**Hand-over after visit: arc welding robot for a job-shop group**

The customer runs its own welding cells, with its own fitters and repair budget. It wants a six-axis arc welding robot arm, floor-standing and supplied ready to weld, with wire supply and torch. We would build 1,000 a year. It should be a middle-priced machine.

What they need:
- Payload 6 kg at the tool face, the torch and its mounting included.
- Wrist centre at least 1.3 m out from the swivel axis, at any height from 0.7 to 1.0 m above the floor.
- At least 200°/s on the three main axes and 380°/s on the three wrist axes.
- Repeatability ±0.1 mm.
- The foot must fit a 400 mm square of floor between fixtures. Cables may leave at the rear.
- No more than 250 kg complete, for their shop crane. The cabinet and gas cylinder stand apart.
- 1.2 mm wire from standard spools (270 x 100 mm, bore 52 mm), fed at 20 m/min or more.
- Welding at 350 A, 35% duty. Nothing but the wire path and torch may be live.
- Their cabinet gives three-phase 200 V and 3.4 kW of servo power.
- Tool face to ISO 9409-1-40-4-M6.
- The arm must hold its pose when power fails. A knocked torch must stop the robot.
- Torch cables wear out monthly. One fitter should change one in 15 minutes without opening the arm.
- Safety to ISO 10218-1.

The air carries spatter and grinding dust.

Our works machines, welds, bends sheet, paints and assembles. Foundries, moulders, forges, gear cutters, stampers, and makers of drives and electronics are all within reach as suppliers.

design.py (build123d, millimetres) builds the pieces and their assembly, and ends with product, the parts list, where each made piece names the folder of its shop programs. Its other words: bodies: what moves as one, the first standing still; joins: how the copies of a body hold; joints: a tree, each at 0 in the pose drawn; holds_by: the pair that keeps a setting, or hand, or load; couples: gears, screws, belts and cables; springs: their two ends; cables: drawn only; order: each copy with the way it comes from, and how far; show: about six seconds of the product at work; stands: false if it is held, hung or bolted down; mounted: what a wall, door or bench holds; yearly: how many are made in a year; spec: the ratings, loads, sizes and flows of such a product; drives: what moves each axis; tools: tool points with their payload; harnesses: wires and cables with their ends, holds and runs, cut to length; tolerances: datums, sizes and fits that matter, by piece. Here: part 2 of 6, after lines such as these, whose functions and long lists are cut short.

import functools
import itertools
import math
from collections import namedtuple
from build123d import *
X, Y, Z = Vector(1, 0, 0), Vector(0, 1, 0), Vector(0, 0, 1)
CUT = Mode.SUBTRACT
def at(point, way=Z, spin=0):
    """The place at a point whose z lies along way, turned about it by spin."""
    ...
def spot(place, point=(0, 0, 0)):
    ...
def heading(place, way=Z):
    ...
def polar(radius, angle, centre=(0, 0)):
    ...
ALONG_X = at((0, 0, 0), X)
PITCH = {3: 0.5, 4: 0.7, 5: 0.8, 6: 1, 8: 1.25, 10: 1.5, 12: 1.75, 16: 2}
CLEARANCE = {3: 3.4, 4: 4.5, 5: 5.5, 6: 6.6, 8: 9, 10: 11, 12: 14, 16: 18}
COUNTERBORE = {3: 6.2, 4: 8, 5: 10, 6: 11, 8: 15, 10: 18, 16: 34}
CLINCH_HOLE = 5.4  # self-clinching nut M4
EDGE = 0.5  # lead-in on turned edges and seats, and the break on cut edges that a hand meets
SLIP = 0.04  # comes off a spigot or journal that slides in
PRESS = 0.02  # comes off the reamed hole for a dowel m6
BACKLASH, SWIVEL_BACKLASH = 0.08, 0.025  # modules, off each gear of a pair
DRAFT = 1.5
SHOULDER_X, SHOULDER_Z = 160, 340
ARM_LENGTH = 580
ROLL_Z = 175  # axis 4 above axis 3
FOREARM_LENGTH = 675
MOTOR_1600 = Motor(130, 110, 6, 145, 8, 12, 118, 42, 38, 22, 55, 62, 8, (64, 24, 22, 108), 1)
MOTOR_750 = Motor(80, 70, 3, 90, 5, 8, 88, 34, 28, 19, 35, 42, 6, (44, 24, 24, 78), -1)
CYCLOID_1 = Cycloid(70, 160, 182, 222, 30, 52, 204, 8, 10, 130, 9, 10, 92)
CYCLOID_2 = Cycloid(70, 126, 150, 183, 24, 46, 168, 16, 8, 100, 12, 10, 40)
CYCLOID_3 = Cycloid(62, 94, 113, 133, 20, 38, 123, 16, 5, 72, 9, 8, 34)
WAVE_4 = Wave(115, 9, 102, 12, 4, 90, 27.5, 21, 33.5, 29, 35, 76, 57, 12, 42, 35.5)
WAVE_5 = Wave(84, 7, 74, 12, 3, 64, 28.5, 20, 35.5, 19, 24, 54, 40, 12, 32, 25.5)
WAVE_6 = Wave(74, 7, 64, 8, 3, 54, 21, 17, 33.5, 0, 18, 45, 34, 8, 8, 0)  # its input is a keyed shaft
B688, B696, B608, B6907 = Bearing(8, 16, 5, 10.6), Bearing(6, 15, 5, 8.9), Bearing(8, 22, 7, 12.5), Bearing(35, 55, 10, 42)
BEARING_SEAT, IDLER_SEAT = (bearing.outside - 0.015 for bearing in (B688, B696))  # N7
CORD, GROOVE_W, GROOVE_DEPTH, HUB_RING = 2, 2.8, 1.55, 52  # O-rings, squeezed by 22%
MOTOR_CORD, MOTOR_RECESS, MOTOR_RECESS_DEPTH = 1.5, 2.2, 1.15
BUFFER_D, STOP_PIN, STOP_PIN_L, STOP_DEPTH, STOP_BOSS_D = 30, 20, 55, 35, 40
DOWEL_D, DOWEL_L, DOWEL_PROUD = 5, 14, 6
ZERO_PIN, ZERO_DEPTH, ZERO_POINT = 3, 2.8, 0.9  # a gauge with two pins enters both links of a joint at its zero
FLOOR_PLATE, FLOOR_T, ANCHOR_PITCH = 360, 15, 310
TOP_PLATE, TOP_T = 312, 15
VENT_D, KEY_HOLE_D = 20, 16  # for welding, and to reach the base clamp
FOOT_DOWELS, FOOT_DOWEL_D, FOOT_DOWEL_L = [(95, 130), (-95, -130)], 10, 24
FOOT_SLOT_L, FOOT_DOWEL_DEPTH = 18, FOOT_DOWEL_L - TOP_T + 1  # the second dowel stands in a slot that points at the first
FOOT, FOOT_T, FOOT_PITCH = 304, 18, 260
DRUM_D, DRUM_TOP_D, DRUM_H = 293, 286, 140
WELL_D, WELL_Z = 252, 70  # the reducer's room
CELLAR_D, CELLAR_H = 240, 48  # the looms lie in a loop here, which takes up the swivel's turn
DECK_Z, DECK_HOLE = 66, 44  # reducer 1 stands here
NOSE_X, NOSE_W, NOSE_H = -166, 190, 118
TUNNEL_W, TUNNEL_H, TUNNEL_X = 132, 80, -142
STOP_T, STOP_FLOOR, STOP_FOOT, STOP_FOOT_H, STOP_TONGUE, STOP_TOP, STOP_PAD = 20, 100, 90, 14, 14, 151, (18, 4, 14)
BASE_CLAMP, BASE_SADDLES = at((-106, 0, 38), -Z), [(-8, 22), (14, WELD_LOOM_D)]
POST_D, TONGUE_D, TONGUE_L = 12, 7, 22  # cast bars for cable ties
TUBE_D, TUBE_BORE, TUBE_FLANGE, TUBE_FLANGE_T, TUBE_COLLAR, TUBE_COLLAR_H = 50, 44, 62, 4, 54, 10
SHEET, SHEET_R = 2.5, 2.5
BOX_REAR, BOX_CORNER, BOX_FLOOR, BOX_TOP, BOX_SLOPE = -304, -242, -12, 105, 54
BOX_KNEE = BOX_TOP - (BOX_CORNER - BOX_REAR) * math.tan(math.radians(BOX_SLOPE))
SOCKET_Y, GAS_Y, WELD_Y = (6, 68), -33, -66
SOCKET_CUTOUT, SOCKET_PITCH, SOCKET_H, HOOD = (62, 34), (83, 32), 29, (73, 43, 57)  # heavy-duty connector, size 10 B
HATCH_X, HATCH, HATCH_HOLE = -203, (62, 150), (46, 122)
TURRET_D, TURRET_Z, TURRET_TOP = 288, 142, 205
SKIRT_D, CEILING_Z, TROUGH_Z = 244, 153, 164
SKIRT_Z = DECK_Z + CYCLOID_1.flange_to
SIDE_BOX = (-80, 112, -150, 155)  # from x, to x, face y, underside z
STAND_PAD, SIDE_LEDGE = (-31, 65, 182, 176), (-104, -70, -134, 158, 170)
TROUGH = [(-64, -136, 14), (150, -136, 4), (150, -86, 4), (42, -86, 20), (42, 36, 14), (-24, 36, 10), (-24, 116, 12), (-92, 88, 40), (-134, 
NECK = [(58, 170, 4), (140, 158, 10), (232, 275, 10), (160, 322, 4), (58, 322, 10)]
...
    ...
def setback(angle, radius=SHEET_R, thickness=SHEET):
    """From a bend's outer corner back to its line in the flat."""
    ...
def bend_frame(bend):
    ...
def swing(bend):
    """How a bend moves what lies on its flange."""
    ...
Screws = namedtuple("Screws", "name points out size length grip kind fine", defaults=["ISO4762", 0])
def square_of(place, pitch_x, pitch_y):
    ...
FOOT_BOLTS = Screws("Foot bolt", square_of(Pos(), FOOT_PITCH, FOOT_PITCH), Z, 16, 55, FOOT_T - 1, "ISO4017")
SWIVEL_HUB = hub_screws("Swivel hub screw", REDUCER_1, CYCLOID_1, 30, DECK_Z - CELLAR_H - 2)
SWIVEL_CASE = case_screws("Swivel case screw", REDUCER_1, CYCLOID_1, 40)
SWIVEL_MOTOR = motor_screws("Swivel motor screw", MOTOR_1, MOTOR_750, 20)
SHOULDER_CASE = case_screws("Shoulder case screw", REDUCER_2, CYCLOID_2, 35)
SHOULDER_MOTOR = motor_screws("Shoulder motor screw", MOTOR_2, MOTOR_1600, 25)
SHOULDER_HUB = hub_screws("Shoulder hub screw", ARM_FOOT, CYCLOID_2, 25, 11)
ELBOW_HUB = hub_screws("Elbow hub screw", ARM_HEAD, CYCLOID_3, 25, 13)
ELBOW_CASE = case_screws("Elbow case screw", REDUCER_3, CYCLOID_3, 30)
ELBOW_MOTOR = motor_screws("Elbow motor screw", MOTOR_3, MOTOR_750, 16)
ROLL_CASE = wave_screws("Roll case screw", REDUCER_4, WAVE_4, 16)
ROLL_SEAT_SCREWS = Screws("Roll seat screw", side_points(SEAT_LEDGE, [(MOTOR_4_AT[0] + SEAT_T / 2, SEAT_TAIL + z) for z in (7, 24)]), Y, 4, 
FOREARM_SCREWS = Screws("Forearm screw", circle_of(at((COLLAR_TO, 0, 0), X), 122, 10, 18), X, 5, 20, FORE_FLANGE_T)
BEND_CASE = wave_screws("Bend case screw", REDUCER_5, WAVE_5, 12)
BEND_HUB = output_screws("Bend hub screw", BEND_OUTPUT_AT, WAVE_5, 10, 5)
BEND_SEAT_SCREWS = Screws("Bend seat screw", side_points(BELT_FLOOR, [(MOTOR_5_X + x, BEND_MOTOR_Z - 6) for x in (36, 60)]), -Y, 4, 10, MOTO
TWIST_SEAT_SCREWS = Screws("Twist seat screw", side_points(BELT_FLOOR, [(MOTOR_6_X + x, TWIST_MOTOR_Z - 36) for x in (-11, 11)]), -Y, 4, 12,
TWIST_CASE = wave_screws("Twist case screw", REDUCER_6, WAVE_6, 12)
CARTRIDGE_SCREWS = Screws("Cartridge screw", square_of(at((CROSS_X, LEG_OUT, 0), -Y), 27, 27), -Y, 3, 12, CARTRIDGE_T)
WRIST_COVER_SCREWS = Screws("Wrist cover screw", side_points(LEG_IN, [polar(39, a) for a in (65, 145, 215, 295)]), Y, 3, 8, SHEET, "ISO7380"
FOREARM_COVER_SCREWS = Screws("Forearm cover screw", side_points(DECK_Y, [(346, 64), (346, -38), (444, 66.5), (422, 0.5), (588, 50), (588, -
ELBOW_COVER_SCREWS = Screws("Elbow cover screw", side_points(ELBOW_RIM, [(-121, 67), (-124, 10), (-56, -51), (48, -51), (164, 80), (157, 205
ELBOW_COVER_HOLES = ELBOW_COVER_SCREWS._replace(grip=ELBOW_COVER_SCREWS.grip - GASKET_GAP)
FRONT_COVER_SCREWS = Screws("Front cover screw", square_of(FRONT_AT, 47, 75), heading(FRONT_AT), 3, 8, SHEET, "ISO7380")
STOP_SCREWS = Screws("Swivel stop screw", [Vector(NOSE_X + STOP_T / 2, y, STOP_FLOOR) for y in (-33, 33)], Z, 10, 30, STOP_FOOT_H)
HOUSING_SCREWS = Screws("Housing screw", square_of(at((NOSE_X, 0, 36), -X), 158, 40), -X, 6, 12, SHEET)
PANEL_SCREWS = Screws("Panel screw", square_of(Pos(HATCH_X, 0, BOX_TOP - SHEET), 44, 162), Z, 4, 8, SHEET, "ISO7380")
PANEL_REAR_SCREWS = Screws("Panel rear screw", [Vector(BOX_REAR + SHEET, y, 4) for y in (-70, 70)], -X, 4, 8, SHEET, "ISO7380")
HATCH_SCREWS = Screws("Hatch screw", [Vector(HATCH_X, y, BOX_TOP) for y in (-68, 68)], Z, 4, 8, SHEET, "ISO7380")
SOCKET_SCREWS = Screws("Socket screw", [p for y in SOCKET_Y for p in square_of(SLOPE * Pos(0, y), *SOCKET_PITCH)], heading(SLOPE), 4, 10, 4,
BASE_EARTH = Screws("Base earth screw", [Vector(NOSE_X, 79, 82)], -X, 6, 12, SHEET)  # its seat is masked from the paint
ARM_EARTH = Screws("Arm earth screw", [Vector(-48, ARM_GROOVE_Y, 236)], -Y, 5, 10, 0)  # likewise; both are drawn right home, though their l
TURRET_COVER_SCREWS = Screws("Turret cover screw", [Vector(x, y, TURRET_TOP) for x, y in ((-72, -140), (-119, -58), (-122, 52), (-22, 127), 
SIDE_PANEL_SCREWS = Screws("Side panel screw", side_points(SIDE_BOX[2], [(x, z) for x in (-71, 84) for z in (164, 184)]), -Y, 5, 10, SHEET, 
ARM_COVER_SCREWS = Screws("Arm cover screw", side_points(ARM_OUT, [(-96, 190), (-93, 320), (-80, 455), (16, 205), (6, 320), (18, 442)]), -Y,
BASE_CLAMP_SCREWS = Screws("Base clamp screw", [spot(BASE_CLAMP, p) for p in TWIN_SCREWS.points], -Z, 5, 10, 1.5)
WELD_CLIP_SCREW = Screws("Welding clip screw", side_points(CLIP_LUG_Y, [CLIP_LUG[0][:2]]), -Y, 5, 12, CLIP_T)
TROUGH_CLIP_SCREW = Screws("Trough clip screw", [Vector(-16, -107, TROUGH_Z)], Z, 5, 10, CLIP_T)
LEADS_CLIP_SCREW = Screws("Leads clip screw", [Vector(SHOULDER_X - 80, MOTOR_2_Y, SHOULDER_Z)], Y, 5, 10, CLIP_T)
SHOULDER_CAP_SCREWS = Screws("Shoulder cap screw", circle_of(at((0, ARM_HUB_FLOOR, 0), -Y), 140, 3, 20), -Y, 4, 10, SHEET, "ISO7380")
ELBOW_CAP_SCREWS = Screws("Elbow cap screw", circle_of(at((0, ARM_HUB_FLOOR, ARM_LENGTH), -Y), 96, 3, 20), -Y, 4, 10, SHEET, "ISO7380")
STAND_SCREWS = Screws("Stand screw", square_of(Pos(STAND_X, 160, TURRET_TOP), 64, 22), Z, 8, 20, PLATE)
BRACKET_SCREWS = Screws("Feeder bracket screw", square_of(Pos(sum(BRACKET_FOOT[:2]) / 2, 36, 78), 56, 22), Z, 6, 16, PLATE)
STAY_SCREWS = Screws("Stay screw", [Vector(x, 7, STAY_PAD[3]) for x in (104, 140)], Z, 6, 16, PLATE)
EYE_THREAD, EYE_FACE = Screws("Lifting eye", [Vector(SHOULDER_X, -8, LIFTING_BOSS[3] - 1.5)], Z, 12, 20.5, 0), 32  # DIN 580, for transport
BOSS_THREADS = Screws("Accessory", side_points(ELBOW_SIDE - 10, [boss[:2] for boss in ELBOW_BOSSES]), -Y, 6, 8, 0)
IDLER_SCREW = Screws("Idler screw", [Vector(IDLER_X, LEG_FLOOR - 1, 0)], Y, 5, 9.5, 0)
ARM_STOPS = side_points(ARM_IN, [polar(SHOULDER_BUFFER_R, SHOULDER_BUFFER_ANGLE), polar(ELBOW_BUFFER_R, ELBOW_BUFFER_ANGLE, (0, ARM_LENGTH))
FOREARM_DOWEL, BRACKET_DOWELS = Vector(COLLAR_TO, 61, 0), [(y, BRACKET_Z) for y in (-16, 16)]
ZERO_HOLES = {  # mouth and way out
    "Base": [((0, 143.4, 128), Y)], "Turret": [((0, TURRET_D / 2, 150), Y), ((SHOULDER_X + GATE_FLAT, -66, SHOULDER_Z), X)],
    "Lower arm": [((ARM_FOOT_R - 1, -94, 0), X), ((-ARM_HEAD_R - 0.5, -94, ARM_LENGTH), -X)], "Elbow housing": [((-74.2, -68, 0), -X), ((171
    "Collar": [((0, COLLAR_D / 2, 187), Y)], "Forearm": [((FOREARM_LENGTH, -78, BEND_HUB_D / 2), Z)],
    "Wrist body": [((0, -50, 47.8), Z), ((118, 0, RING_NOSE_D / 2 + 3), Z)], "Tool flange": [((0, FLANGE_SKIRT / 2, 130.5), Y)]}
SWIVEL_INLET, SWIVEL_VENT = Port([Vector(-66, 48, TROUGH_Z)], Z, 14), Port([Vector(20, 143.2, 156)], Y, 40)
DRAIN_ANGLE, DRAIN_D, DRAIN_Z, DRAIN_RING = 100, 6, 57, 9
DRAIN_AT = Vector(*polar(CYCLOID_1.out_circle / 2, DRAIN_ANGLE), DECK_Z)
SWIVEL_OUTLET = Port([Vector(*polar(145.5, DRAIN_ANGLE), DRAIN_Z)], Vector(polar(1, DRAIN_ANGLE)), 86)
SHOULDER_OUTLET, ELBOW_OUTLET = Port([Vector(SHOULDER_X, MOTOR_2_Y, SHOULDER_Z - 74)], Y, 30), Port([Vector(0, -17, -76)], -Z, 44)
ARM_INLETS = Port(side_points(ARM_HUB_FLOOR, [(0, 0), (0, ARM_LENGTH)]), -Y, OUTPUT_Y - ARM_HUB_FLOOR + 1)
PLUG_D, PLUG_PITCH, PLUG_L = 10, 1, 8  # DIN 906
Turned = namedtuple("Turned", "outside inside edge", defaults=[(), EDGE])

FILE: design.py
CROSS_SHAFT = Turned([(8, 9.5, MITRE_BACK + SHIM_T), (12, MITRE_BACK + SHIM_T, -TRAIN_Y - GEAR_W), (CROSS_GEAR + 2, -TRAIN_Y - GEAR_W, -TRAIN_Y), (10, -TRAIN_Y, -CARTRIDGE_IN), (8, -CARTRIDGE_IN, 66)], (), 0.3)
CARTRIDGE_BLANK = Turned([(CARTRIDGE_SPIGOT - SLIP, -CARTRIDGE_IN, -LEG_OUT), (49, -LEG_OUT, CARTRIDGE_T - LEG_OUT), (CARTRIDGE_BOSS, CARTRIDGE_T - LEG_OUT, -CARTRIDGE_OUT)],
                         [(BEARING_SEAT, -CARTRIDGE_IN, 52), (13, 52, 60.5), (B688.outside + 0.03, 60.5, -CARTRIDGE_OUT)], 0.3)
CROSS_SPACER = (52, 61)  # it alone places the outer bearing, whose ring is bonded where it comes to lie
CROSS_END_SCREW = Screws("Cross shaft screw", [Vector(0, 0, 66)], Z, 4, 8, 0.8, "ISO7380")
TOOL_FLANGE = Turned([(FLANGE_SKIRT, RING_TO + 1, 134), (FLANGE_D, 134, FLANGE_FACE)],
                     [(WAVE_6.output, RING_TO + 1, TWIST_SEAT + WAVE_6.height), (B688.outside, TWIST_SEAT + WAVE_6.height, FLANGE_FACE - 6), (FLANGE_BORE, FLANGE_FACE - 6, FLANGE_FACE)])
SPIGOT_SHANK = 12
TORCH_SPIGOT = Turned([(FLANGE_BORE - SLIP / 2, -4, 0), (SPIGOT_SHANK + 0.03, 0, TORCH_PLATE_T)])  # centres the torch plate in the ISO 9409 bore
FEED_ROLL_BLANK = Turned([(ROLL_TEETH + 2, 0.2, 7.5), (ROLL_D, 7.5, 19.8)], [(14, 0.2, 19.8)], 0.3)
PINION_HEX, PINION_HEX_R, PINION_GLUE = 14, 1.5, 0.1  # across the flats that carry the torque
FEED_PINION_BLANK = Turned([(FEED_PINION + 2, 0.5, 8.5)], [(PINION_HEX - 0.5, 0.5, 8.5)], 0.2)
PINION_HUB = Turned([(15.5, -2, 8.5), (20, 8.5, 17)], [(8, -2, 17)], 0.3)
FEED_PIN, FEED_PIN_L, FEED_PIN_Z = 3, 16, 12.5  # through the pinion's hub and the motor's shaft
OUTLET_BUSH = Turned([(BUSH_THREAD, -BUSH_L, -BUSH_FLANGE_T), (30, -BUSH_FLANGE_T, 0)], [(HORN_STEM, -BUSH_L, 0)], 1)
BUSH_THREAD_TO = -BUSH_FLANGE_T - PLATE + 2
SWING_BOLT = Turned([(7, -4, CUP_SEAT + CUP_TRAVEL[0]), (5, CUP_SEAT + CUP_TRAVEL[0], 56)], (), 0.3)
SPRING_CUP = Turned([(14, -CUP_T, 0), (6.5, 0, SPRING_L - CUP_TRAVEL[1])], [(5.1, -CUP_T, SPRING_L - CUP_TRAVEL[1])], 0.2)
TORCH_BODY = Turned([(HANDLE_THREAD, BODY_FROM, 9), (HANDLE_THREAD - 1.6, 9, 12.6), (BODY_D - SLIP, 12.6, SENSOR_TO), (NECK_NUT, SENSOR_TO, BODY_TO)],
                    [(NECK_BORE, BODY_FROM, NECK_SPIGOT_FROM - 1), (NECK_SPIGOT, NECK_SPIGOT_FROM - 1, BODY_TO)])
NECK_PLUG = Turned([(NECK_SPIGOT - SLIP, NECK_SPIGOT_FROM, BODY_TO), (24, BODY_TO, NECK_FROM), (18, NECK_FROM, NECK_SOCKET_TO)],
                   [(NECK_BORE, NECK_SPIGOT_FROM, NECK_FROM), (NECK_D + 0.1, NECK_FROM, NECK_SOCKET_TO)], 0.4)
DIFFUSER = Turned([(17, -12, 4), (NECK_D - 1.6, 4, 6), (NECK_D, 6, 15), (12, 15, TIP_SEAT)],  # its floor butts on the neck's end
                  [(NECK_D, -12, -3), (NECK_D + 0.3, -3, 0), (NECK_BORE, 0, 20), (5, 20, TIP_SEAT - 9), (6, TIP_SEAT - 9, TIP_SEAT)], 0.3)
CONTACT_TIP = Turned([(6, -8, -2), (4.6, -2, 0), (8, 0, TIP_L - 8)], [(1.4, -8, TIP_L - 8)], 0.4)
NOZZLE_BUSH = Turned([(NOZZLE_D + 3, -16, NOZZLE_FROM), (NOZZLE_D, NOZZLE_FROM, 15)], [(17.4, -16, 4), (NECK_D, 4, 15)], 0.3)
NOZZLE = Turned([(NOZZLE_D + 3, NOZZLE_FROM, 42), (NOZZLE_D, 42, NOZZLE_TO)], [(NOZZLE_D, NOZZLE_FROM, 17), (NOZZLE_D - 1, 17, 30), (16, 30, NOZZLE_TO)], 0.4)
SET_SCREW_Z = {"swivel": 48, "wrist": 12, "pulley": 10, "bevel": 17.5, "rim": 0}  # along each hub
GAS_HOLE_Z, GAS_HOLE_D = 18, 2.5


# ======== Outlines and features
def outline(circles, inset=0):
    """The face inside a band drawn anticlockwise round circles (x, y, radius); a negative radius is a hollow."""
    rings = [(Vector(x, y), r - inset) for x, y, r in circles]
    spans = []
    for (a, ra), (b, rb) in zip(rings, rings[1:] + rings[:1]):
        turn = math.atan2((b - a).Y, (b - a).X) - math.acos(max(-1, min(1, round((ra - rb) / (b - a).length, 12))))
        out = Vector(math.cos(turn), math.sin(turn))
        spans.append((a + out * ra, b + out * rb, Z.cross(out)))
    edges = []
    for (_, arrive, way), (leave, reach, _) in zip(spans[-1:] + spans, spans):
        edges.append(Edge.make_tangent_arc(arrive, way, leave))
        if (reach - leave).length > 1e-4:
            edges.append(Edge.make_line(leave, reach))
    return Face(Wire(edges))


def rounded(corners, inset=0):
    """The face of an anticlockwise polygon with corners (x, y, radius)."""
    circles = []
    for before, (x, y, radius), after in zip(corners[-1:] + corners, corners, corners[1:] + corners[:1]):
        into, away = (Vector(x, y) - Vector(before[:2])).normalized(), (Vector(after[:2]) - Vector(x, y)).normalized()
        turn = into.cross(away).Z
        centre = Vector(x, y) + (away - into) * (radius / abs(turn))
        circles.append((centre.X, centre.Y, math.copysign(radius, turn)))
    return outline(circles, inset)


def oblong(x0, x1, y0, y1, radius=0):
    corners = [(x0, y0), (x1, y0), (x1, y1), (x0, y1)]
    return rounded([(*c, radius) for c in corners]) if radius else polygon(corners)


def polygon(points):
    return Face(Wire.make_polygon([Vector(p) for p in points]))


def disc(x, y, across):
    return Pos(x, y) * Face(Wire.make_circle(across / 2))


def rod(point, way, across, length, mode=Mode.ADD):
    add(Solid.make_cylinder(across / 2, length, Plane(at(point, way))), mode=mode)


def block(x0, x1, y0, y1, z0, z1, mode=Mode.ADD, edge=0):
    box = Solid.make_box(x1 - x0, y1 - y0, z1 - z0, Plane((x0, y0, z0)))
    add(box.fillet(edge, box.edges()) if edge else box, mode=mode)


def lathe(profile, place=Pos(), mode=Mode.ADD):
    """Revolves a closed profile of (across, z) about the z of a place."""
    add(place * Solid.revolve(polygon([(d / 2, 0, z) for d, z in profile]), 360, Axis.Z), mode=mode)


def pad(face, place, height, draft=0, edge=0, mode=Mode.ADD):
    """Extrudes a face from a place, with draft and a rounded far edge."""
    with BuildPart() as body:
        extrude(face, height, dir=Z, taper=draft)
        if edge:
            fillet(body.faces().sort_by(Axis.Z)[-1].edges(), edge)
    add(place * body.part, mode=mode)


def side_pad(face, y0, y1, draft=0, edge=0, mode=Mode.ADD):
    """The same for a face drawn in x and z, from y0 to y1."""
    with BuildPart() as body:
        pad(face, at((0, y0, 0), -Y), abs(y1 - y0), draft, edge)
    add(body.part.mirror(Plane.XZ.offset(-y0)) if y1 > y0 else body.part, mode=mode)


def seat(place, across, depth, above=0):
    """A bore with a lead-in, down from a place."""
    lathe([(0, above), (across + 2 * EDGE, above), *([(across + 2 * EDGE, 0)] if above else []), (across, -EDGE), (across, -depth), (0, -depth)], place, CUT)


def pitch_of(screws):
    return screws.fine or PITCH[screws.size]


def thread_depth(screws):
    return math.ceil(screws.length - screws.grip + 1.6 * pitch_of(screws))


def drill_depth(screws):
    return thread_depth(screws) + 2 * pitch_of(screws)


def tapped(screws, spot_face=0, spot_depth=3):
    core = screws.size - pitch_of(screws)
    profile = [(0, 0), (screws.size, 0), (screws.size, -thread_depth(screws)), (core, -thread_depth(screws)), (core, -drill_depth(screws)), (0, -drill_depth(screws))]
    if spot_face:
        profile[:1] = [(0, spot_depth), (spot_face, spot_depth), (spot_face, 0)]
    hole = Solid.revolve(polygon([(d / 2, 0, z) for d, z in profile]), 360, Axis.Z)
    add([at(p, screws.out) * hole for p in screws.points], mode=CUT)


def cleared(screws, sunk=0):
    """Clearance holes through the grip, counterbored by sunk."""
    add([Solid.make_cylinder(CLEARANCE[screws.size] / 2, screws.grip, Plane(at(p, screws.out))) for p in screws.points], mode=CUT)
    if sunk:
        add([Solid.make_cylinder(COUNTERBORE[screws.size] / 2, sunk, Plane(at(p + screws.out * screws.grip, screws.out))) for p in screws.points], mode=CUT)


def moved(screws, place):
    return screws._replace(points=[spot(place, p) for p in screws.points], out=heading(place, screws.out))


def right_through(screws, wall):
    return screws._replace(length=wall + pitch_of(screws), grip=0)


def port_thread(port):
    return Screws("Grease plug", port.points, port.out, PLUG_D, PLUG_L, 0, fine=PLUG_PITCH)


def grease_port(port):
    tapped(port_thread(port))
    for point in port.points:
        rod(point, -port.out, PLUG_D - PLUG_PITCH, port.depth, CUT)


def pin_hole(point, way, across, depth):
    """A blind hole, reamed to a depth and drilled a little deeper."""
    rod(point, way, across, depth, CUT)
    rod(point, way, round(across - 0.2, 1), depth + 1, CUT)


def zero_holes(name):
    for mouth, out in ZERO_HOLES[name]:
        lathe([(0, 1), (ZERO_PIN, 1), (ZERO_PIN, -ZERO_DEPTH), (0, -ZERO_DEPTH - ZERO_POINT)], at(mouth, out), CUT)


def motor_seat(place, motor, depth):
    """The pilot bore, with a recess for the O-ring under the flange."""
    rod(spot(place), heading(place, -Z), motor.pilot + 2 * MOTOR_RECESS, MOTOR_RECESS_DEPTH, CUT)
    seat(place * Pos(0, 0, -MOTOR_RECESS_DEPTH), motor.pilot, depth - MOTOR_RECESS_DEPTH)


def contour(steps, side, edge):
    """The points (across, z) of a stepped outside (side 1) or inside (side -1), with its proud corners broken."""
    points = []
    for k, (across, z0, z1) in enumerate(steps):
        low, high = (min(edge, side * (across - steps[n][0]) / 2) if 0 <= n < len(steps) else edge for n in (k - 1, k + 1))
        points += [(across - 2 * side * low, z0), (across, z0 + low)] if low > 0 else [(across, z0)]
        points += [(across, z1 - high), (across - 2 * side * high, z1)] if high > 0 else [(across, z1)]
    return [p for p, q in zip(points, points[1:] + [(0, 0)]) if math.dist(p, q) > 1e-6]


def turned(shape):
    inside = contour(shape.inside, -1, shape.edge) if shape.inside else [(0, shape.outside[0][1]), (0, shape.outside[-1][2])]
    lathe(contour(shape.outside, 1, shape.edge) + inside[::-1])


def half_tooth(module, teeth, radius, backlash=BACKLASH):
    """Half the angle, in degrees, that a 20 degree involute tooth takes up at a radius."""
    involute = lambda angle: math.tan(angle) - angle
    base = module * teeth / 2 * math.cos(math.radians(20))
    return math.degrees((math.pi / 2 - backlash) / teeth + involute(math.radians(20)) - involute(math.acos(min(1, base / radius))))


def gear_teeth(module, teeth, z0, z1, backlash=BACKLASH):
    """Cuts the gaps of a spur gear; one tooth points along x."""
    radii = [module * (teeth / 2 + h) for h in (-1.25, -0.5, 0.3, 1.1)]
    flanks = [[Vector(polar(r, 360 * k / teeth + side * half_tooth(module, teeth, r, backlash))) for r in radii] for k in range(teeth) for side in (-1, 1)]
    edges = []
    for k, (flank, following) in enumerate(zip(flanks, flanks[1:] + flanks[:1])):
        edges += [Edge.make_line(*flank[:2]), Edge.make_three_point_arc(*flank[1:]), Edge.make_line(flank[k % 2 - 1], following[k % 2 - 1])]
    add(Solid.extrude(Pos(0, 0, z0) * Face(Wire.make_circle(radii[-1] + 1), [Wire(edges)]), Z * (z1 - z0)), mode=CUT)


def in_mesh(angle, teeth, mate, line):
    """The angle of a gear that lies in the direction line from one that stands at angle."""
    return line + 180 - (angle - line) * teeth / mate + 180 / mate


def lofted(rows, mode=Mode.ADD, ruled=False):
    """A body along x through rounded sections (x, y from, y to, z from, z to, corner), drafted from z = 0."""
    sections = []
    for x, y0, y1, z0, z1, corner in rows:
        edges = []
        for z in (z0, z1):
            lean = abs(z) * math.tan(math.radians(2 * DRAFT))
            with BuildLine() as half:
                FilletPolyline((y0, 0), (y0 + lean, z), (y1 - lean, z), (y1, 0), radius=corner)
            edges += half.edges()
        sections.append(at((x, 0, 0), X) * Wire(edges))
    add(Solid.make_loft(sections, ruled), mode=mode)


# A sheet piece: its flat, where the flat lies in the piece, its bends, and the screws that pass it or go into it
Sheet = namedtuple("Sheet", "flat thickness place bends passed threads", defaults=[Pos(), (), (), ()])


def fold(solid, bend):
    frame, width, length = bend_frame(bend), allowance(*bend[2:]), (Vector(bend.end) - Vector(bend.start)).length
    parts = (Part() + solid - frame * Solid.make_box(length + 0.2, width, bend.thickness, Plane((-0.1, -width / 2, 0)))).solids()
    flange = min(parts, key=lambda s: s.distance_to(spot(frame, (length / 2, width / 2, bend.thickness / 2))))
    section = polygon([(x, -width / 2, z) for x, z in ((0, 0), (length, 0), (length, bend.thickness), (0, bend.thickness))])
    axis = Axis((0, -width / 2, bend.thickness + bend.radius), X) if bend.angle > 0 else Axis((0, -width / 2, -bend.radius), -X)
    return Part() + [*(s for s in parts if s is not flange), frame * Solid.revolve(section, abs(bend.angle), axis), swing(bend) * flange]


def sheet_metal(sheet):
    """Extrudes the flat, folds it, and makes its screw holes; sheet that is thinner than its screw takes a clinch nut."""
    add(sheet.place * functools.reduce(fold, sheet.bends, Solid.extrude(sheet.flat.faces()[0], Z * sheet.thickness)))
    for screws in sheet.passed:
        cleared(screws)
    for screws in sheet.threads:
        across = screws.size if sheet.thickness >= screws.size else CLINCH_HOLE
        add([Solid.make_cylinder(across / 2, sheet.thickness, Plane(at(p, -screws.out))) for p in screws.points], mode=CUT)


# ======== Castings: each has a skin, the rooms that cores leave in it, and its machined seats
@functools.cache
def base_skin():
    with BuildPart() as skin:
        pad(oblong(-FOOT / 2, FOOT / 2, -FOOT / 2, FOOT / 2, 12), Pos(), FOOT_T, DRAFT, 3)
        lathe([(0, 0), (DRUM_D + 3, 0), (DRUM_D + 3, FOOT_T - 1), (DRUM_D, FOOT_T + 3), (DRUM_TOP_D, DRUM_H), (0, DRUM_H)])
        pad(oblong(NOSE_X - 12, -60, -NOSE_W / 2 - 2, NOSE_W / 2 + 2, 10), Pos(), NOSE_H, DRAFT, 5)
    return skin.part


@functools.cache
def base_cellar():
    with BuildPart() as room:
        pad(disc(0, 0, CELLAR_D), Pos(), CELLAR_H, 2, 8)
        pad(oblong(NOSE_X - 40, -60, -TUNNEL_W / 2 + 8, TUNNEL_W / 2 - 8, 12), Pos(), CELLAR_H - 2, 2, 6)
        pad(oblong(NOSE_X - 42, TUNNEL_X, -TUNNEL_W / 2, TUNNEL_W / 2, 12), Pos(), TUNNEL_H, 2, 6)
        pad(oblong(-12, 12, -42, 42, 6), BASE_CLAMP * Pos(0, 0, -11), 11, 3, 2, CUT)
    return room.part


def base_well():
    pad(disc(0, 0, WELL_D + 5), at((0, 0, DRUM_H + 5), -Z), DRUM_H + 5 - WELL_Z, 2, 6, CUT)


def stop_pocket():
    return oblong(-STOP_FOOT / 2 - 0.3, STOP_FOOT / 2 + 0.3, STOP_FLOOR, NOSE_H + 10, 3.2)


def foot_slot():
    half = (FOOT_DOWEL_D + PRESS) / 2
    return Plane(FOOT_DOWELS[1], x_dir=Vector(FOOT_DOWELS[0]) - FOOT_DOWELS[1]).location * oblong(-FOOT_SLOT_L / 2, FOOT_SLOT_L / 2, -half, half, 3.5)


def make_base():
    with BuildPart() as base:
        add(base_skin())
        add(base_cellar(), mode=CUT)
        base_well()
        block(NOSE_X - 20, NOSE_X, -NOSE_W, NOSE_W, 0, DRUM_H, CUT)
        seat(Pos(0, 0, WELL_Z), CYCLOID_1.output, WELL_Z - DECK_Z)
        seat(Pos(0, 0, DECK_Z), TUBE_FLANGE, TUBE_FLANGE_T)
        rod((0, 0, 0), Z, DECK_HOLE, DECK_Z, CUT)
        cleared(FOOT_BOLTS, 4)
        cleared(SWIVEL_HUB, 4)
        for screws in (HOUSING_SCREWS, BASE_EARTH, BASE_CLAMP_SCREWS, STOP_SCREWS):
            tapped(screws)
        pad(stop_pocket(), at((NOSE_X, 0, 0), X), STOP_T + 0.5, mode=CUT)
        pin_hole(FOOT_DOWELS[0], Z, FOOT_DOWEL_D + PRESS, FOOT_DOWEL_DEPTH)
        pad(foot_slot(), Pos(), FOOT_DOWEL_DEPTH, mode=CUT)
        rod(DRAIN_AT, -Z, DRAIN_RING + 2 * MOTOR_CORD, MOTOR_RECESS_DEPTH, CUT)
        rod(DRAIN_AT, -Z, DRAIN_D, DECK_Z - DRAIN_Z, CUT)
        grease_port(SWIVEL_OUTLET)
        zero_holes("Base")
    return base.part


def swivel_lug():
    """Top and front fall away from the parting for draft."""
    both = lambda half: half + [(x, -y, r) for x, y, r in half[::-1]]
    with BuildPart() as lug:
        pad(rounded([*SWIVEL_LUG, (0, SWIVEL_LUG[-1][1] + 2, 10), *((-y, z, r) for y, z, r in SWIVEL_LUG[::-1])]), ALONG_X, SWIVEL_LUG_X + 1)
        pad(rounded([(SWIVEL_LUG_X + 0.6, 0, 10), *both(SWIVEL_BUTTRESS)]), Pos(), TURRET_TOP, mode=Mode.INTERSECT)
        pad(rounded(both(SWIVEL_LUG_ROOT)), Pos(0, 0, TURRET_Z), TROUGH_Z - TURRET_Z)
    return lug.part


@functools.cache
def turret_skin():
    with BuildPart() as skin:
        lathe([(0, SKIRT_Z), (SKIRT_D, SKIRT_Z), (SKIRT_D, TURRET_Z), (TURRET_D, TURRET_Z), (TURRET_D, TURRET_TOP), (0, TURRET_TOP)])
        for x0, x1, y, z in (SIDE_BOX, STAND_PAD):
            lean = abs(y) * math.tan(math.radians(DRAFT))
            side_pad(oblong(x0 - lean, x1 + lean, z - lean, TURRET_TOP + 20, 9), 0, y, DRAFT)
        side_pad(oblong(*SIDE_LEDGE[:2], *SIDE_LEDGE[3:], 5), -80, SIDE_LEDGE[2], DRAFT, 2)
        block(-TURRET_D, TURRET_D, -TURRET_D, TURRET_D, TURRET_TOP, TURRET_TOP + 30, CUT)
        for y in (NECK_Y, MOTOR_2_Y - 4):
            side_pad(rounded(NECK), 0, y, DRAFT, 2.5)
        add(swivel_lug())
        lathe([(0, SHOULDER_FACE), (SHOULDER_D - 4, SHOULDER_FACE), (SHOULDER_D, 0), (SHOULDER_D - 2, 8), (SHOULDER_D - 20, MOTOR_2_Y), (0, MOTOR_2_Y)], at((SHOULDER_X, 0, SHOULDER_Z), Y))
        for y in (NECK_Y, 12):
            side_pad(oblong(*LIFTING_BOSS), 0, y, DRAFT, 3)
        side_pad(rounded(NECK_POCKET), NECK_Y, -8, 2, 4, CUT)
        for angle in SHOULDER_LUG_ANGLES:
            lug = outline([(*polar(radius, angle, (SHOULDER_X, SHOULDER_Z)), across / 2) for radius, across in ((SHOULDER_LUG_R, LUG_D + 3), (SHOULDER_LUG_R - LUG_D, 1.5 * LUG_D))])
            for y in (LUG_FACES[0], 6):
                side_pad(lug, 0, y, DRAFT, 2)
    return skin.part


@functools.cache
def turret_trough():
    with BuildPart() as room:
        pad(rounded(TROUGH), Pos(0, 0, TROUGH_Z), TURRET_TOP - TROUGH_Z + 8)
        fillet(room.faces().sort_by(Axis.Z)[0].edges(), 3)
    return room.part


def turret_top(turret):
    return turret.faces().filter_by(Plane.XY).sort_by(lambda face: abs(face.center().Z - TURRET_TOP))[0]


def turret_body():
    """The top's rim is broken all round, from one side of the neck to the other."""
    with BuildPart() as body:
        add(turret_skin())
        for kind in (GeomType.LINE, GeomType.CIRCLE):
            chamfer([e for e in turret_top(body).edges().filter_by(kind) if (e @ 0.5).X < 0 or not NECK_Y - EDGE < (e @ 0.5).Y < MOTOR_2_Y], EDGE)
    return body.part


def make_turret():
    with BuildPart() as turret:
        add(turret_body())
        add(turret_trough(), mode=CUT)
        seat(at((0, 0, SKIRT_Z), -Z), CYCLOID_1.body, CEILING_Z - SKIRT_Z)
        rod((0, 0, CEILING_Z), Z, TUBE_D + 6, TROUGH_Z - CEILING_Z, CUT)
        seat(at((0, 0, CEILING_Z), -Z), SEAL[1], SEAL[2])
        motor_seat(MOTOR_1, MOTOR_750, MOTOR_750.pilot_h + 1)
        rod((*MOTOR_1_AT, TURRET_TOP), -Z, PINION_WELL, TURRET_TOP - SWIVEL_GEAR_Z + 3, CUT)
        seat(MOTOR_1 * Pos(0, 0, -MOTOR_750.pilot_h - 1), B6907.outside, TURRET_TOP - MOTOR_750.pilot_h - PINION_BEARING_Z)  # the ring floats 1 mm over the shoulder
        flange_seat = OUTPUT_Y + CYCLOID_2.flange_to
        rod((SHOULDER_X, flange_seat, SHOULDER_Z), -Y, CYCLOID_2.flange + 3, 50, CUT)
        seat(at((SHOULDER_X, flange_seat, SHOULDER_Z), -Y), CYCLOID_2.body, CYCLOID_2.length - CYCLOID_2.flange_to + 3)
        motor_seat(MOTOR_2, MOTOR_1600, 30)
        rod((SHOULDER_X + GATE_FLAT, 0, SHOULDER_Z), X, SHOULDER_D, 5, CUT)
        for screws in (SWIVEL_CASE, SWIVEL_MOTOR, SHOULDER_CASE, SHOULDER_MOTOR, TURRET_COVER_SCREWS, SIDE_PANEL_SCREWS, STAND_SCREWS, LEADS_CLIP_SCREW, TROUGH_CLIP_SCREW):
            tapped(screws)
        tapped(EYE_THREAD, EYE_FACE)
        for port in (SWIVEL_INLET, SWIVEL_VENT, SHOULDER_OUTLET):
            grease_port(port)
        zero_holes("Turret")
    return turret.part


def arm_outline(inset=0):
    """Two hubs, joined by a bowed back and a hollow front."""
    def centre(to_foot, to_head):
        z = (to_foot ** 2 - to_head ** 2 + ARM_LENGTH ** 2) / (2 * ARM_LENGTH)
        return math.sqrt(to_foot ** 2 - z ** 2), z
    front, back = centre(ARM_FRONT_R + ARM_FOOT_R, ARM_FRONT_R + ARM_HEAD_R), centre(ARM_BACK_R - ARM_FOOT_R, ARM_BACK_R - ARM_HEAD_R)
    return outline([(0, 0, ARM_FOOT_R), (*front, -ARM_FRONT_R), (0, ARM_LENGTH, ARM_HEAD_R), (*back, ARM_BACK_R)], inset)


def arm_box(inset=0):
    return Solid.extrude(at((-150, 0, 0), X) * rounded([(y, z, r + inset * (y == ARM_IN)) for y, z, r in ARM_BOX], inset), X * 300)


def arm_groove(wall=0, mode=Mode.ADD):
    sides = [(x + side * ARM_GROOVE_W / 2, z, r) for side in (1, -1) for x, z, r in ARM_GROOVE[::side]]
    side_pad(rounded(sides, -wall), ARM_OUT - 4, ARM_GROOVE_Y + wall, 10, 4 + wall, mode)


@functools.cache
def lower_arm_room():
    with BuildPart() as room:
        for y in (ARM_IN - ARM_WEB, ARM_OUT + ARM_ROOF):
            side_pad(arm_outline(ARM_WALL), ARM_PARTING, y, ARM_DRAFT, 4)
        add(arm_box(ARM_ROOF - 0.5), mode=Mode.INTERSECT)
        arm_groove(ARM_ROOF, CUT)
        for p in ARM_COVER_SCREWS.points + ARM_EARTH.points:
            side_pad(disc(p.X, p.Z, 18), p.Y, p.Y + 18, 3, 3, CUT)
        for p, y in zip(ARM_STOPS, (ARM_IN - STOP_DEPTH, ARM_OUT)):
            side_pad(disc(p.X, p.Z, STOP_BOSS_D + 2), ARM_IN, y, 3, 3, CUT)
        for x, z in ARM_WINDOWS:
            side_pad(disc(x, z, ARM_WINDOW_D + 1), ARM_IN - ARM_WEB - 1, ARM_IN + ARM_PRINT, 3)
        for opening in ARM_OPENINGS:
            side_pad(oblong(*opening), ARM_IN - STOP_DEPTH - 2, ARM_OUT - ARM_PRINT / 2, DRAFT)
    return room.part

@functools.cache
def lower_arm_skin():
    with BuildPart() as dishes:
        side_pad(arm_outline(ARM_RIM), ARM_OUT - 4, ARM_HUB_FLOOR, 2, 3)
        add(arm_box(), mode=CUT)
        arm_groove()
    with BuildPart() as arm:
        side_pad(arm_outline(), ARM_PARTING, ARM_OUT - 4, ARM_DRAFT)
        pad(rounded([(y, z, r or 1) for y, z, r in ARM_FLANK] + [(-180, 670, 1), (-180, -120, 1)]), at((-150, 0, 0), X), 300, mode=CUT)
        fillet([e for e in arm.edges() if max(v.Y for v in e.vertices()) < ARM_PARTING - 1 and e.geom_type != GeomType.LINE], 4)
        side_pad(arm_outline(), ARM_PARTING, ARM_IN, ARM_DRAFT, 7)
        add(dishes.part, mode=CUT)
        for p in ARM_COVER_SCREWS.points:
            side_pad(disc(p.X, p.Z, ARM_BOSS_D), ARM_PARTING, ARM_OUT, 1.2)
        for x, z in ARM_LUGS:
            side_pad(disc(x, z, ARM_LUG_D), ARM_PARTING, ARM_OUT, 1.2)
    return arm.part


def make_lower_arm():
    with BuildPart() as arm:
        add(lower_arm_skin())
        add(lower_arm_room(), mode=CUT)
        for z, unit in ((0, CYCLOID_2), (ARM_LENGTH, CYCLOID_3)):
            seat(at((0, ARM_IN, z), Y), unit.output, ARM_IN - OUTPUT_Y)
            add(at((0, OUTPUT_Y, z), -Y) * ring(HUB_RING + GROOVE_W, HUB_RING - GROOVE_W, 0, GROOVE_DEPTH), mode=CUT)
        rod((0, ARM_PARTING, ARM_GATE_Z), -Z, ARM_FOOT_R, 5, CUT)
        cleared(SHOULDER_HUB, 12)
        cleared(ELBOW_HUB, 10)
        for screws in (ARM_COVER_SCREWS, SHOULDER_CAP_SCREWS, ELBOW_CAP_SCREWS, ARM_EARTH):
            tapped(screws)
        for p in ARM_STOPS:
            rod(p, -Y, STOP_PIN - PRESS, ARM_IN - ARM_GROOVE_Y + 1, CUT)  # right through, so that a bent pin can be driven out
        grease_port(ARM_INLETS)
        zero_holes("Lower arm")
    return arm.part


ROLL_AXIS = at((0, 0, ROLL_Z), X)


@functools.cache
def elbow_skin():
    with BuildPart() as skin:
        side_pad(rounded(ELBOW_OUTLINE), 0, ELBOW_SIDE, DRAFT, 12)
        side_pad(rounded(ELBOW_OUTLINE), 0, ELBOW_RIM, DRAFT)
        lathe([*BARREL, (ROLL_NOSE_D, ROLL_SEAT), (0, ROLL_SEAT)], ROLL_AXIS * Rot(0, 0, -90))
        for y, edge in ((SHOULDER_FACE, 0), (12, 10)):
            side_pad(disc(0, 0, ELBOW_HUB_D + 4), 0, y, DRAFT, edge)
        side_pad(outline([(*polar(ELBOW_LUG_R, angle), (LUG_D + 3) / 2) for angle in ELBOW_LUG_ANGLES] + [(0, 0, LUG_D)]), 0, LUG_FACES[1], DRAFT, 3)
        for shape, y in ((INLET_BLOCK, ELBOW_SIDE - 6), (FRONT_PANEL, -24), (FRONT_PANEL, ELBOW_RIM - 8)):
            side_pad(Pos(LOOM_INLET) * Rot(0, 0, FRONT_SLOPE) * oblong(*shape), 0, y, DRAFT)
        for x, z, across in ELBOW_BOSSES:
            side_pad(disc(x, z, across + 4), ELBOW_SIDE + 4, ELBOW_SIDE - 10, 8, 3)
        for shape, y in ((outline(CLIP_LUG), CLIP_LUG_Y), (disc(*BLIND_BOSS), ELBOW_SIDE - 2), (oblong(*REAR_PAD), ELBOW_SIDE - 5)):
            side_pad(shape, 0, y, DRAFT, 1)
        for y in (-STAY_PAD[2], STAY_PAD[2]):
            side_pad(oblong(STAY_PAD[0], STAY_PAD[1], 220, STAY_PAD[3], 3), 0, y, DRAFT)
    return skin.part


@functools.cache
def elbow_room():
    with BuildPart() as room:
        side_pad(rounded(ELBOW_OUTLINE, ELBOW_WALL + 1.5), ELBOW_RIM - 12, ELBOW_SIDE + ELBOW_WALL, 0, 6)
        side_pad(rounded(ELBOW_OUTLINE, ELBOW_LIP), 0, ELBOW_RIM + 4)
        lathe([(0, 40), (80, 44), (118, 88), (128, 112), (128, 156), (0, 156)], ROLL_AXIS * Rot(0, 0, -90))
        lathe([(0, -80), (ELBOW_HUB_D + 2, -80), (ELBOW_HUB_D - 6, -24), (126, MOTOR_3_Y - 4), (112, MOTOR_3_Y), (0, MOTOR_3_Y)], at((0, 0, 0), Y), CUT)
        lathe([(0, 164), (150, 164), (200, 170), (0, 170)], ROLL_AXIS * Rot(0, 0, -90), CUT)  # the front wall is thicker round the nose
        block(MOTOR_4_AT[0] - 4, 175, SEAT_LEDGE - 16, SEAT_LEDGE + SEAT_GUIDE, SEAT_TAIL - 10, SEAT_TAIL + 30, CUT, 3)  # ledge for the roll motor's seat
        block(BRACKET_FOOT[0] + 6, BRACKET_FOOT[1] - 6, 14, 70, 60, 80, CUT, 3)  # boss under the feeder bracket
        block(STAY_PAD[0], STAY_PAD[1], -4, 18, 232, 250, CUT, 3)
        rod((ELBOW_BAR[0], -60, ELBOW_BAR[1]), Y, POST_D, 66, CUT)
        rod((ELBOW_BAR[0], 0, ELBOW_BAR[1]), -X, TONGUE_D, TONGUE_L, CUT)
    return room.part


def make_elbow_housing():
    with BuildPart() as elbow:
        add(elbow_skin())
        add(elbow_room(), mode=CUT)
        flange_seat = OUTPUT_Y + CYCLOID_3.flange_to
        rod((0, flange_seat, 0), -Y, CYCLOID_3.flange + 3, 40, CUT)
        seat(at((0, flange_seat, 0), -Y), CYCLOID_3.body, CYCLOID_3.length - CYCLOID_3.flange_to + 2)
        motor_seat(MOTOR_3, MOTOR_750, 20)
        grease_port(ELBOW_OUTLET)
        lathe([(ROLL_NOSE_D, COLLAR_FROM - 2), (COLLAR_D, COLLAR_FROM - 2), (COLLAR_D, ROLL_SEAT), (ROLL_NOSE_D, ROLL_SEAT)], ROLL_AXIS * Rot(0, 0, -90), CUT)  # room for the collar
        seat(REDUCER_4, WAVE_4.body, 42)
        block(MOTOR_4_AT[0] - 5, MOTOR_4_AT[0] + SEAT_T, SEAT_LEDGE, SEAT_LEDGE + SEAT_GUIDE, SEAT_TAIL - 10, SEAT_TAIL + 30, CUT)  # its shoulder keeps the seat square
        pad(oblong(*FRONT_COVER[:4], 0).scale(1.2), FRONT_AT, 4, mode=CUT)
        pad(oblong(*FRONT_WINDOW), FRONT_AT * Pos(0, 0, -12), 12, mode=CUT)
        rod((LOOM_INLET[0], ELBOW_SIDE - 6, LOOM_INLET[1]), Y, GLAND_THREAD, 16, CUT)
        rod((FEEDER_OUTLET_X, *FEEDER_OUTLET), X, FEEDER_OUTLET_D, 12, CUT)
        rod((FEEDER_OUTLET_X, *FEEDER_OUTLET), -X, 26, 4, CUT)
        block(-140, ELBOW_GATE_X, -30, 30, -20, 90, CUT)
        block(-140, BRACKET_FOOT[1] + 4, -60, 80, BRACKET_SCREWS.points[0].Z, 90, CUT)
        for screws in (ELBOW_CASE, ELBOW_MOTOR, ROLL_CASE, ROLL_SEAT_SCREWS, ELBOW_COVER_SCREWS, FRONT_COVER_SCREWS, BRACKET_SCREWS, STAY_SCREWS, BOSS_THREADS, WELD_CLIP_SCREW):
            tapped(screws)
        zero_holes("Elbow housing")
    return elbow.part


def elbow_cover_hollow(mode=Mode.ADD):
    side_pad(rounded(BULGE, COVER_WALL), ELBOW_RIM, ELBOW_RIM + BULGE_H - COVER_WALL, 5, 4, mode)


@functools.cache
def elbow_cover_casting():
    with BuildPart() as cover:
        side_pad(rounded(ELBOW_OUTLINE, 2), ELBOW_RIM, ELBOW_RIM + COVER_WALL, 3, 1.5)
        side_pad(rounded(BULGE), ELBOW_RIM + 1, ELBOW_RIM + BULGE_H, 5, 9)
        elbow_cover_hollow(CUT)
        side_pad(motor_hole(), ELBOW_RIM + COVER_WALL, ELBOW_RIM, 3, 0, CUT)
    return cover.part


def motor_hole():
    half = MOTOR_750.frame / 2 + 2.5
    return oblong(-half, half, -half, half, 8)


def make_elbow_cover():
    with BuildPart() as cover:
        add(elbow_cover_casting())
        cleared(ELBOW_COVER_HOLES, 30)
    return cover.part


def elbow_gasket_sheet():
    """Seals the cover's rim, and hugs the motor where it passes the cover."""
    return Sheet(rounded(ELBOW_OUTLINE, 2) - motor_section(MOTOR_750) - rounded(BULGE, COVER_WALL), GASKET_T, at((0, ELBOW_RIM + GASKET_T, 0), -Y), passed=[ELBOW_COVER_SCREWS])


def make_elbow_gasket():
    with BuildPart() as piece:
        sheet_metal(elbow_gasket_sheet())
    return piece.part


@functools.cache
def forearm_skin():
    with BuildPart() as skin:
        flange = COLLAR_TO + FORE_FLANGE_T
        lathe([(0, COLLAR_TO), (COLLAR_D, COLLAR_TO), (COLLAR_D, flange), (FORE_TUBE_D, flange), (FORE_TUBE_D, 330), (0, 330)], at((0, 0, 0), X))
        lofted(HEAD)
        side_pad(polygon([(HEAD[-1][0] + x, z) for x, z in ((0, 0), (-2, -90), (5, -90), (5, 90), (-2, 90))]), 80, -120, mode=CUT)  # draft
        lofted(BEAM)
        side_pad(outline(COVER_OUTLINE), DECK_BACK, DECK_Y)
        rod((FOREARM_LENGTH, BEND_HUB_Y, 0), -Y, BEND_HUB_D, 42)
        pad(oblong(*HEAD_PAD), Pos(0, 0, HEAD_PAD_Z - 9), 9, 6, 3)
        for (y0, y1, half), side in itertools.product(HUB_RIBS, (0, 180)):
            pad(oblong(-3, 3, y0, y1, 2), Pos(FOREARM_LENGTH + BEND_HUB_D / 2 - 0.5, 0) * Rot(0, side, 0), half, 4)
        for z0, z1 in ((33, 70), (-70, -33)):
            side_pad(oblong(244, 312, z0, z1, 8), -60, -33, 2, 2, CUT)  # flutes along the tube
    return skin.part


@functools.cache
def forearm_room():
    with BuildPart() as room:
        rod((COLLAR_TO - 4, 0, 0), X, FORE_BORE, 100)
        for z0, z1 in ((26, 60), (-60, -26)):
            block(COLLAR_TO + 10, 318, -60, -26, z0, z1, CUT, 4)
        lofted(HEAD_ROOM, ruled=True)
        lofted(BEAM_ROOM, ruled=True)
        rod((440, 0, 0), X, THROAT_D, 34)
        rod((FOREARM_BAR[0], -6, FOREARM_BAR[1]), Y, POST_D, 66, CUT)
        rod((FOREARM_BAR[0], 0, FOREARM_BAR[1]), X, TONGUE_D, TONGUE_L, CUT)
    return room.part


def make_forearm():
    with BuildPart() as forearm:
        add(forearm_skin())
        add(forearm_room(), mode=CUT)
        seat(at((COLLAR_TO, 0, 0), -X), COLLAR_SPIGOT, 6)
        side_pad(outline(COVER_OUTLINE, RIM_W), DECK_Y, BELT_FLOOR, mode=CUT)
        for window in (MOTOR_WINDOW, HAND_WINDOW):
            side_pad(oblong(*window, 5.5), BELT_FLOOR, BELT_FLOOR + 20, mode=CUT)
        rod((FOREARM_LENGTH, BEND_SEAT, 0), Y, WAVE_5.flange + 2, 20, CUT)
        seat(REDUCER_5, WAVE_5.body, 30)
        cleared(FOREARM_SCREWS)
        for screws in (BEND_CASE, BEND_SEAT_SCREWS, TWIST_SEAT_SCREWS, FOREARM_COVER_SCREWS):
            tapped(screws)
        pin_hole(FOREARM_DOWEL, X, DOWEL_D + PRESS, DOWEL_PROUD + 0.5)
        zero_holes("Forearm")
    return forearm.part


@functools.cache
def forearm_cover_room():
    with BuildPart() as room:
        side_pad(outline(COVER_OUTLINE, 4), DECK_Y + 3, COVER_Y + 4, 2, 4)
        side_pad(outline(COVER_SPINE), COVER_Y + 5, COVER_Y + 2.5, 45)
        for p in FOREARM_COVER_SCREWS.points:
            side_pad(disc(p.X, p.Z, SCALLOP_D + 4), COVER_Y, DECK_Y + 4, 2, 0, CUT)
    return room.part


@functools.cache
def forearm_cover_skin():
    with BuildPart() as skin:
        side_pad(outline(COVER_OUTLINE), DECK_Y, COVER_Y, 2, 8)
        for rib in (COVER_SPINE, COVER_RIDGE):
            side_pad(outline(rib), COVER_Y + 1, COVER_Y - 1.5, 45)
    return skin.part


def make_forearm_cover():
    with BuildPart() as cover:
        add(forearm_cover_skin())
        add(forearm_cover_room(), mode=CUT)
        cleared(FOREARM_COVER_SCREWS)
        for p in FOREARM_COVER_SCREWS.points:
            rod(p - Y * FOREARM_COVER_SCREWS.grip, -Y, SCALLOP_D, 20, CUT)  # scallop for the head
    return cover.part


LEG_OUTLINE = [(0, 0, LEG_R), (CROSS_X, 0, 27)]
LEG_OPENING = [(0, 0, 32), (27, 0, 20)]


@functools.cache
def wrist_skin():
    with BuildPart() as skin:
        side_pad(outline(LEG_OUTLINE), LEG_IN, LEG_OUT)
        lathe([(0, RING_FROM), (RING_D - 8, RING_FROM), (RING_D, RING_FROM + 5), (RING_D, RING_STEP), (RING_NOSE_D, RING_STEP + 4), (RING_NOSE_D, RING_TO), (0, RING_TO)], at((0, 0, 0), X))
        pad(oblong(*MARK_PAD), Pos(0, 0, RING_NOSE_D / 2 - 4), 7, 4)
        for side in (Pos(), Pos(RING_LUG[0] + RING_LUG[1], 0) * Rot(0, 180, 0)):
            pad(oblong(*RING_LUG), side, 8, 4, 1.5)
        pad(oblong(*SMALL_LUG), Pos(0, 0, SMALL_LUG_Z - 20), 20, 2, 1.5)
        for way in (Z, -Z):
            extrude(rounded(LEG_GUSSET), LEG_GUSSET_Z, dir=way, taper=DRAFT)
    return skin.part


@functools.cache
def wrist_room():
    with BuildPart() as room:
        side_pad(outline(LEG_OPENING), LEG_IN + 4, LEG_FLOOR, 0, 2)
        side_pad(outline([(8, 0, 27), (IDLER_X, 0, 26)]), TRAIN_Y + GEAR_W + 3, LEG_FLOOR, 0, 2)
        pad(disc(0, 0, WAVE_6.body - 5), at((RING_TO + 4, 0, 0), -X), RING_TO - RING_FROM - 2, 0, 3)
    return room.part


def make_wrist_body():
    with BuildPart() as wrist:
        add(wrist_skin())
        add(wrist_room(), mode=CUT)
        seat(at((0, LEG_OUT, 0), -Y), WAVE_5.output, BEND_OUTPUT - LEG_OUT)
        seat(at((0, BEND_OUTPUT, 0), -Y), BEARING_SEAT, B688.width)
        rod((0, LEG_OUT, 0), Y, 13, 12, CUT)
        seat(at((CROSS_X, LEG_OUT, 0), -Y), CARTRIDGE_SPIGOT, CARTRIDGE_BORE_L)
        rod((TWIST_SEAT, 0, 0), X, WAVE_6.flange + 2, 20, CUT)
        seat(REDUCER_6, WAVE_6.body, WAVE_6.depth + 2)
        cleared(BEND_HUB, 5)
        for screws in (TWIST_CASE, CARTRIDGE_SCREWS, WRIST_COVER_SCREWS):
            tapped(screws)
        tapped(IDLER_SCREW, 10)
        zero_holes("Wrist body")
    return wrist.part


# ======== Sheet and plate
def flat_bend(start, end, angle=90, radius=SHEET_R, thickness=SHEET):
    return Bend(Vector(start), Vector(end), angle, radius, thickness)


def floor_plate_sheet():
    flat = oblong(-FLOOR_PLATE / 2, FLOOR_PLATE / 2, -FLOOR_PLATE / 2, FLOOR_PLATE / 2, 3)
    return Sheet(flat - [disc(p.X, p.Y, CLEARANCE[16]) for p in square_of(Pos(), ANCHOR_PITCH, ANCHOR_PITCH)] - disc(0, 0, VENT_D), FLOOR_T)


def top_plate_sheet():
    flat = oblong(-TOP_PLATE / 2, TOP_PLATE / 2, -TOP_PLATE / 2, TOP_PLATE / 2, 3) - [disc(*p, FOOT_DOWEL_D - PRESS) for p in FOOT_DOWELS]
    return Sheet(flat - [disc(p.X, p.Y, CLEARANCE[16]) for p in FOOT_BOLTS.points] - [disc(p.X, p.Y, KEY_HOLE_D) for p in BASE_CLAMP_SCREWS.points], TOP_T)


def swivel_stop_sheet():
    """A tongue on a foot, which sits in a pocket of the base."""
    shoulder = STOP_FLOOR + STOP_FOOT_H
    side = [(STOP_FOOT / 2, STOP_FLOOR, 4), (STOP_FOOT / 2, shoulder, 2), (STOP_TONGUE / 2, shoulder, 6), (STOP_TONGUE / 2, STOP_TOP, 1)]
    return Sheet(rounded(side + [(-y, z, r) for y, z, r in side[::-1]]), STOP_T, at((NOSE_X, 0, 0), X))


def front_cover_sheet():
    # It seats on liquid gasket
    return Sheet(oblong(*FRONT_COVER), SHEET, passed=[moved(FRONT_COVER_SCREWS, FRONT_AT.inverse())])


def connector_housing_sheet():
    """A tray: floor, two walls with a tab each, a front wall that is notched for the harness, and a rear lip."""
    back, half, clear = setback(90), NOSE_W / 2, 3 * SHEET
    wall = lambda z: half - 2 * back + z - BOX_FLOOR
    front = lambda z: NOSE_X - 2 * back + z - BOX_FLOOR
    tab, rear, x0, x1 = wall(BOX_TOP - SHEET) - back, BOX_REAR + SHEET + back, BOX_REAR + clear + SHEET, NOSE_X - clear
    t0, lip, inner, drop = BOX_CORNER + 6, rear - 24, half - clear, SHEET / math.cos(math.radians(BOX_SLOPE)) + 0.5
    ramp = lambda z: BOX_CORNER - (BOX_TOP - drop - z) / math.tan(math.radians(BOX_SLOPE))
    side = [(front(8), TUNNEL_W / 2), (front(BOX_TOP - 10), TUNNEL_W / 2), (front(BOX_TOP - 10), inner), (x1, inner), (x1, wall(0)), (NOSE_X, wall(0)), (NOSE_X, wall(BOX_TOP - 9)), (x1, wall(BOX_TOP - 9)),
            (x1, tab + 19), (t0, tab + 19), (t0, wall(BOX_TOP - 9)), (ramp(BOX_TOP - 9), wall(BOX_TOP - 9)), (ramp(BOX_KNEE), wall(BOX_KNEE)), (ramp(BOX_KNEE), wall(-4)), (x0, wall(-4)), (x0, inner), (lip, inner)]
    bends = [flat_bend((t0, tab), (x1, tab)), flat_bend((x1, -tab), (t0, -tab)), flat_bend((rear, -inner), (rear, inner)),
             flat_bend((NOSE_X - back, inner), (NOSE_X - back, -inner)), flat_bend((x0, half - back), (x1, half - back)), flat_bend((x1, back - half), (x0, back - half))]
    return Sheet(polygon(side + [(x, -y) for x, y in side[::-1]]), SHEET, Pos(0, 0, BOX_FLOOR), bends, [HOUSING_SCREWS, BASE_EARTH], [PANEL_SCREWS, PANEL_REAR_SCREWS])


def connector_panel_sheet():
    """Top, slope and rear skirt in one."""
    half, first = NOSE_W / 2, BOX_CORNER + setback(BOX_SLOPE)
    length = (BOX_CORNER - BOX_REAR) / math.cos(math.radians(BOX_SLOPE))
    middle = first + setback(BOX_SLOPE) - length / 2
    second = middle - length / 2 + setback(90 - BOX_SLOPE)
    flat = oblong(second + setback(90 - BOX_SLOPE) - BOX_KNEE + BOX_FLOOR + 2, NOSE_X - 0.5, -half, half, 2)
    flat -= [oblong(middle - SOCKET_CUTOUT[0] / 2, middle + SOCKET_CUTOUT[0] / 2, y - SOCKET_CUTOUT[1] / 2, y + SOCKET_CUTOUT[1] / 2, 2) for y in SOCKET_Y]
    flat -= [disc(middle, GAS_Y, 12.4), disc(middle, WELD_Y, 20.4), oblong(HATCH_X - HATCH_HOLE[0] / 2, HATCH_X + HATCH_HOLE[0] / 2, -HATCH_HOLE[1] / 2, HATCH_HOLE[1] / 2, 3)]
    bends = [flat_bend((second, -half), (second, half), BOX_SLOPE - 90), flat_bend((first, -half), (first, half), -BOX_SLOPE)]
    return Sheet(flat, SHEET, Pos(0, 0, BOX_TOP - SHEET), bends, [PANEL_SCREWS, PANEL_REAR_SCREWS], [SOCKET_SCREWS, HATCH_SCREWS])
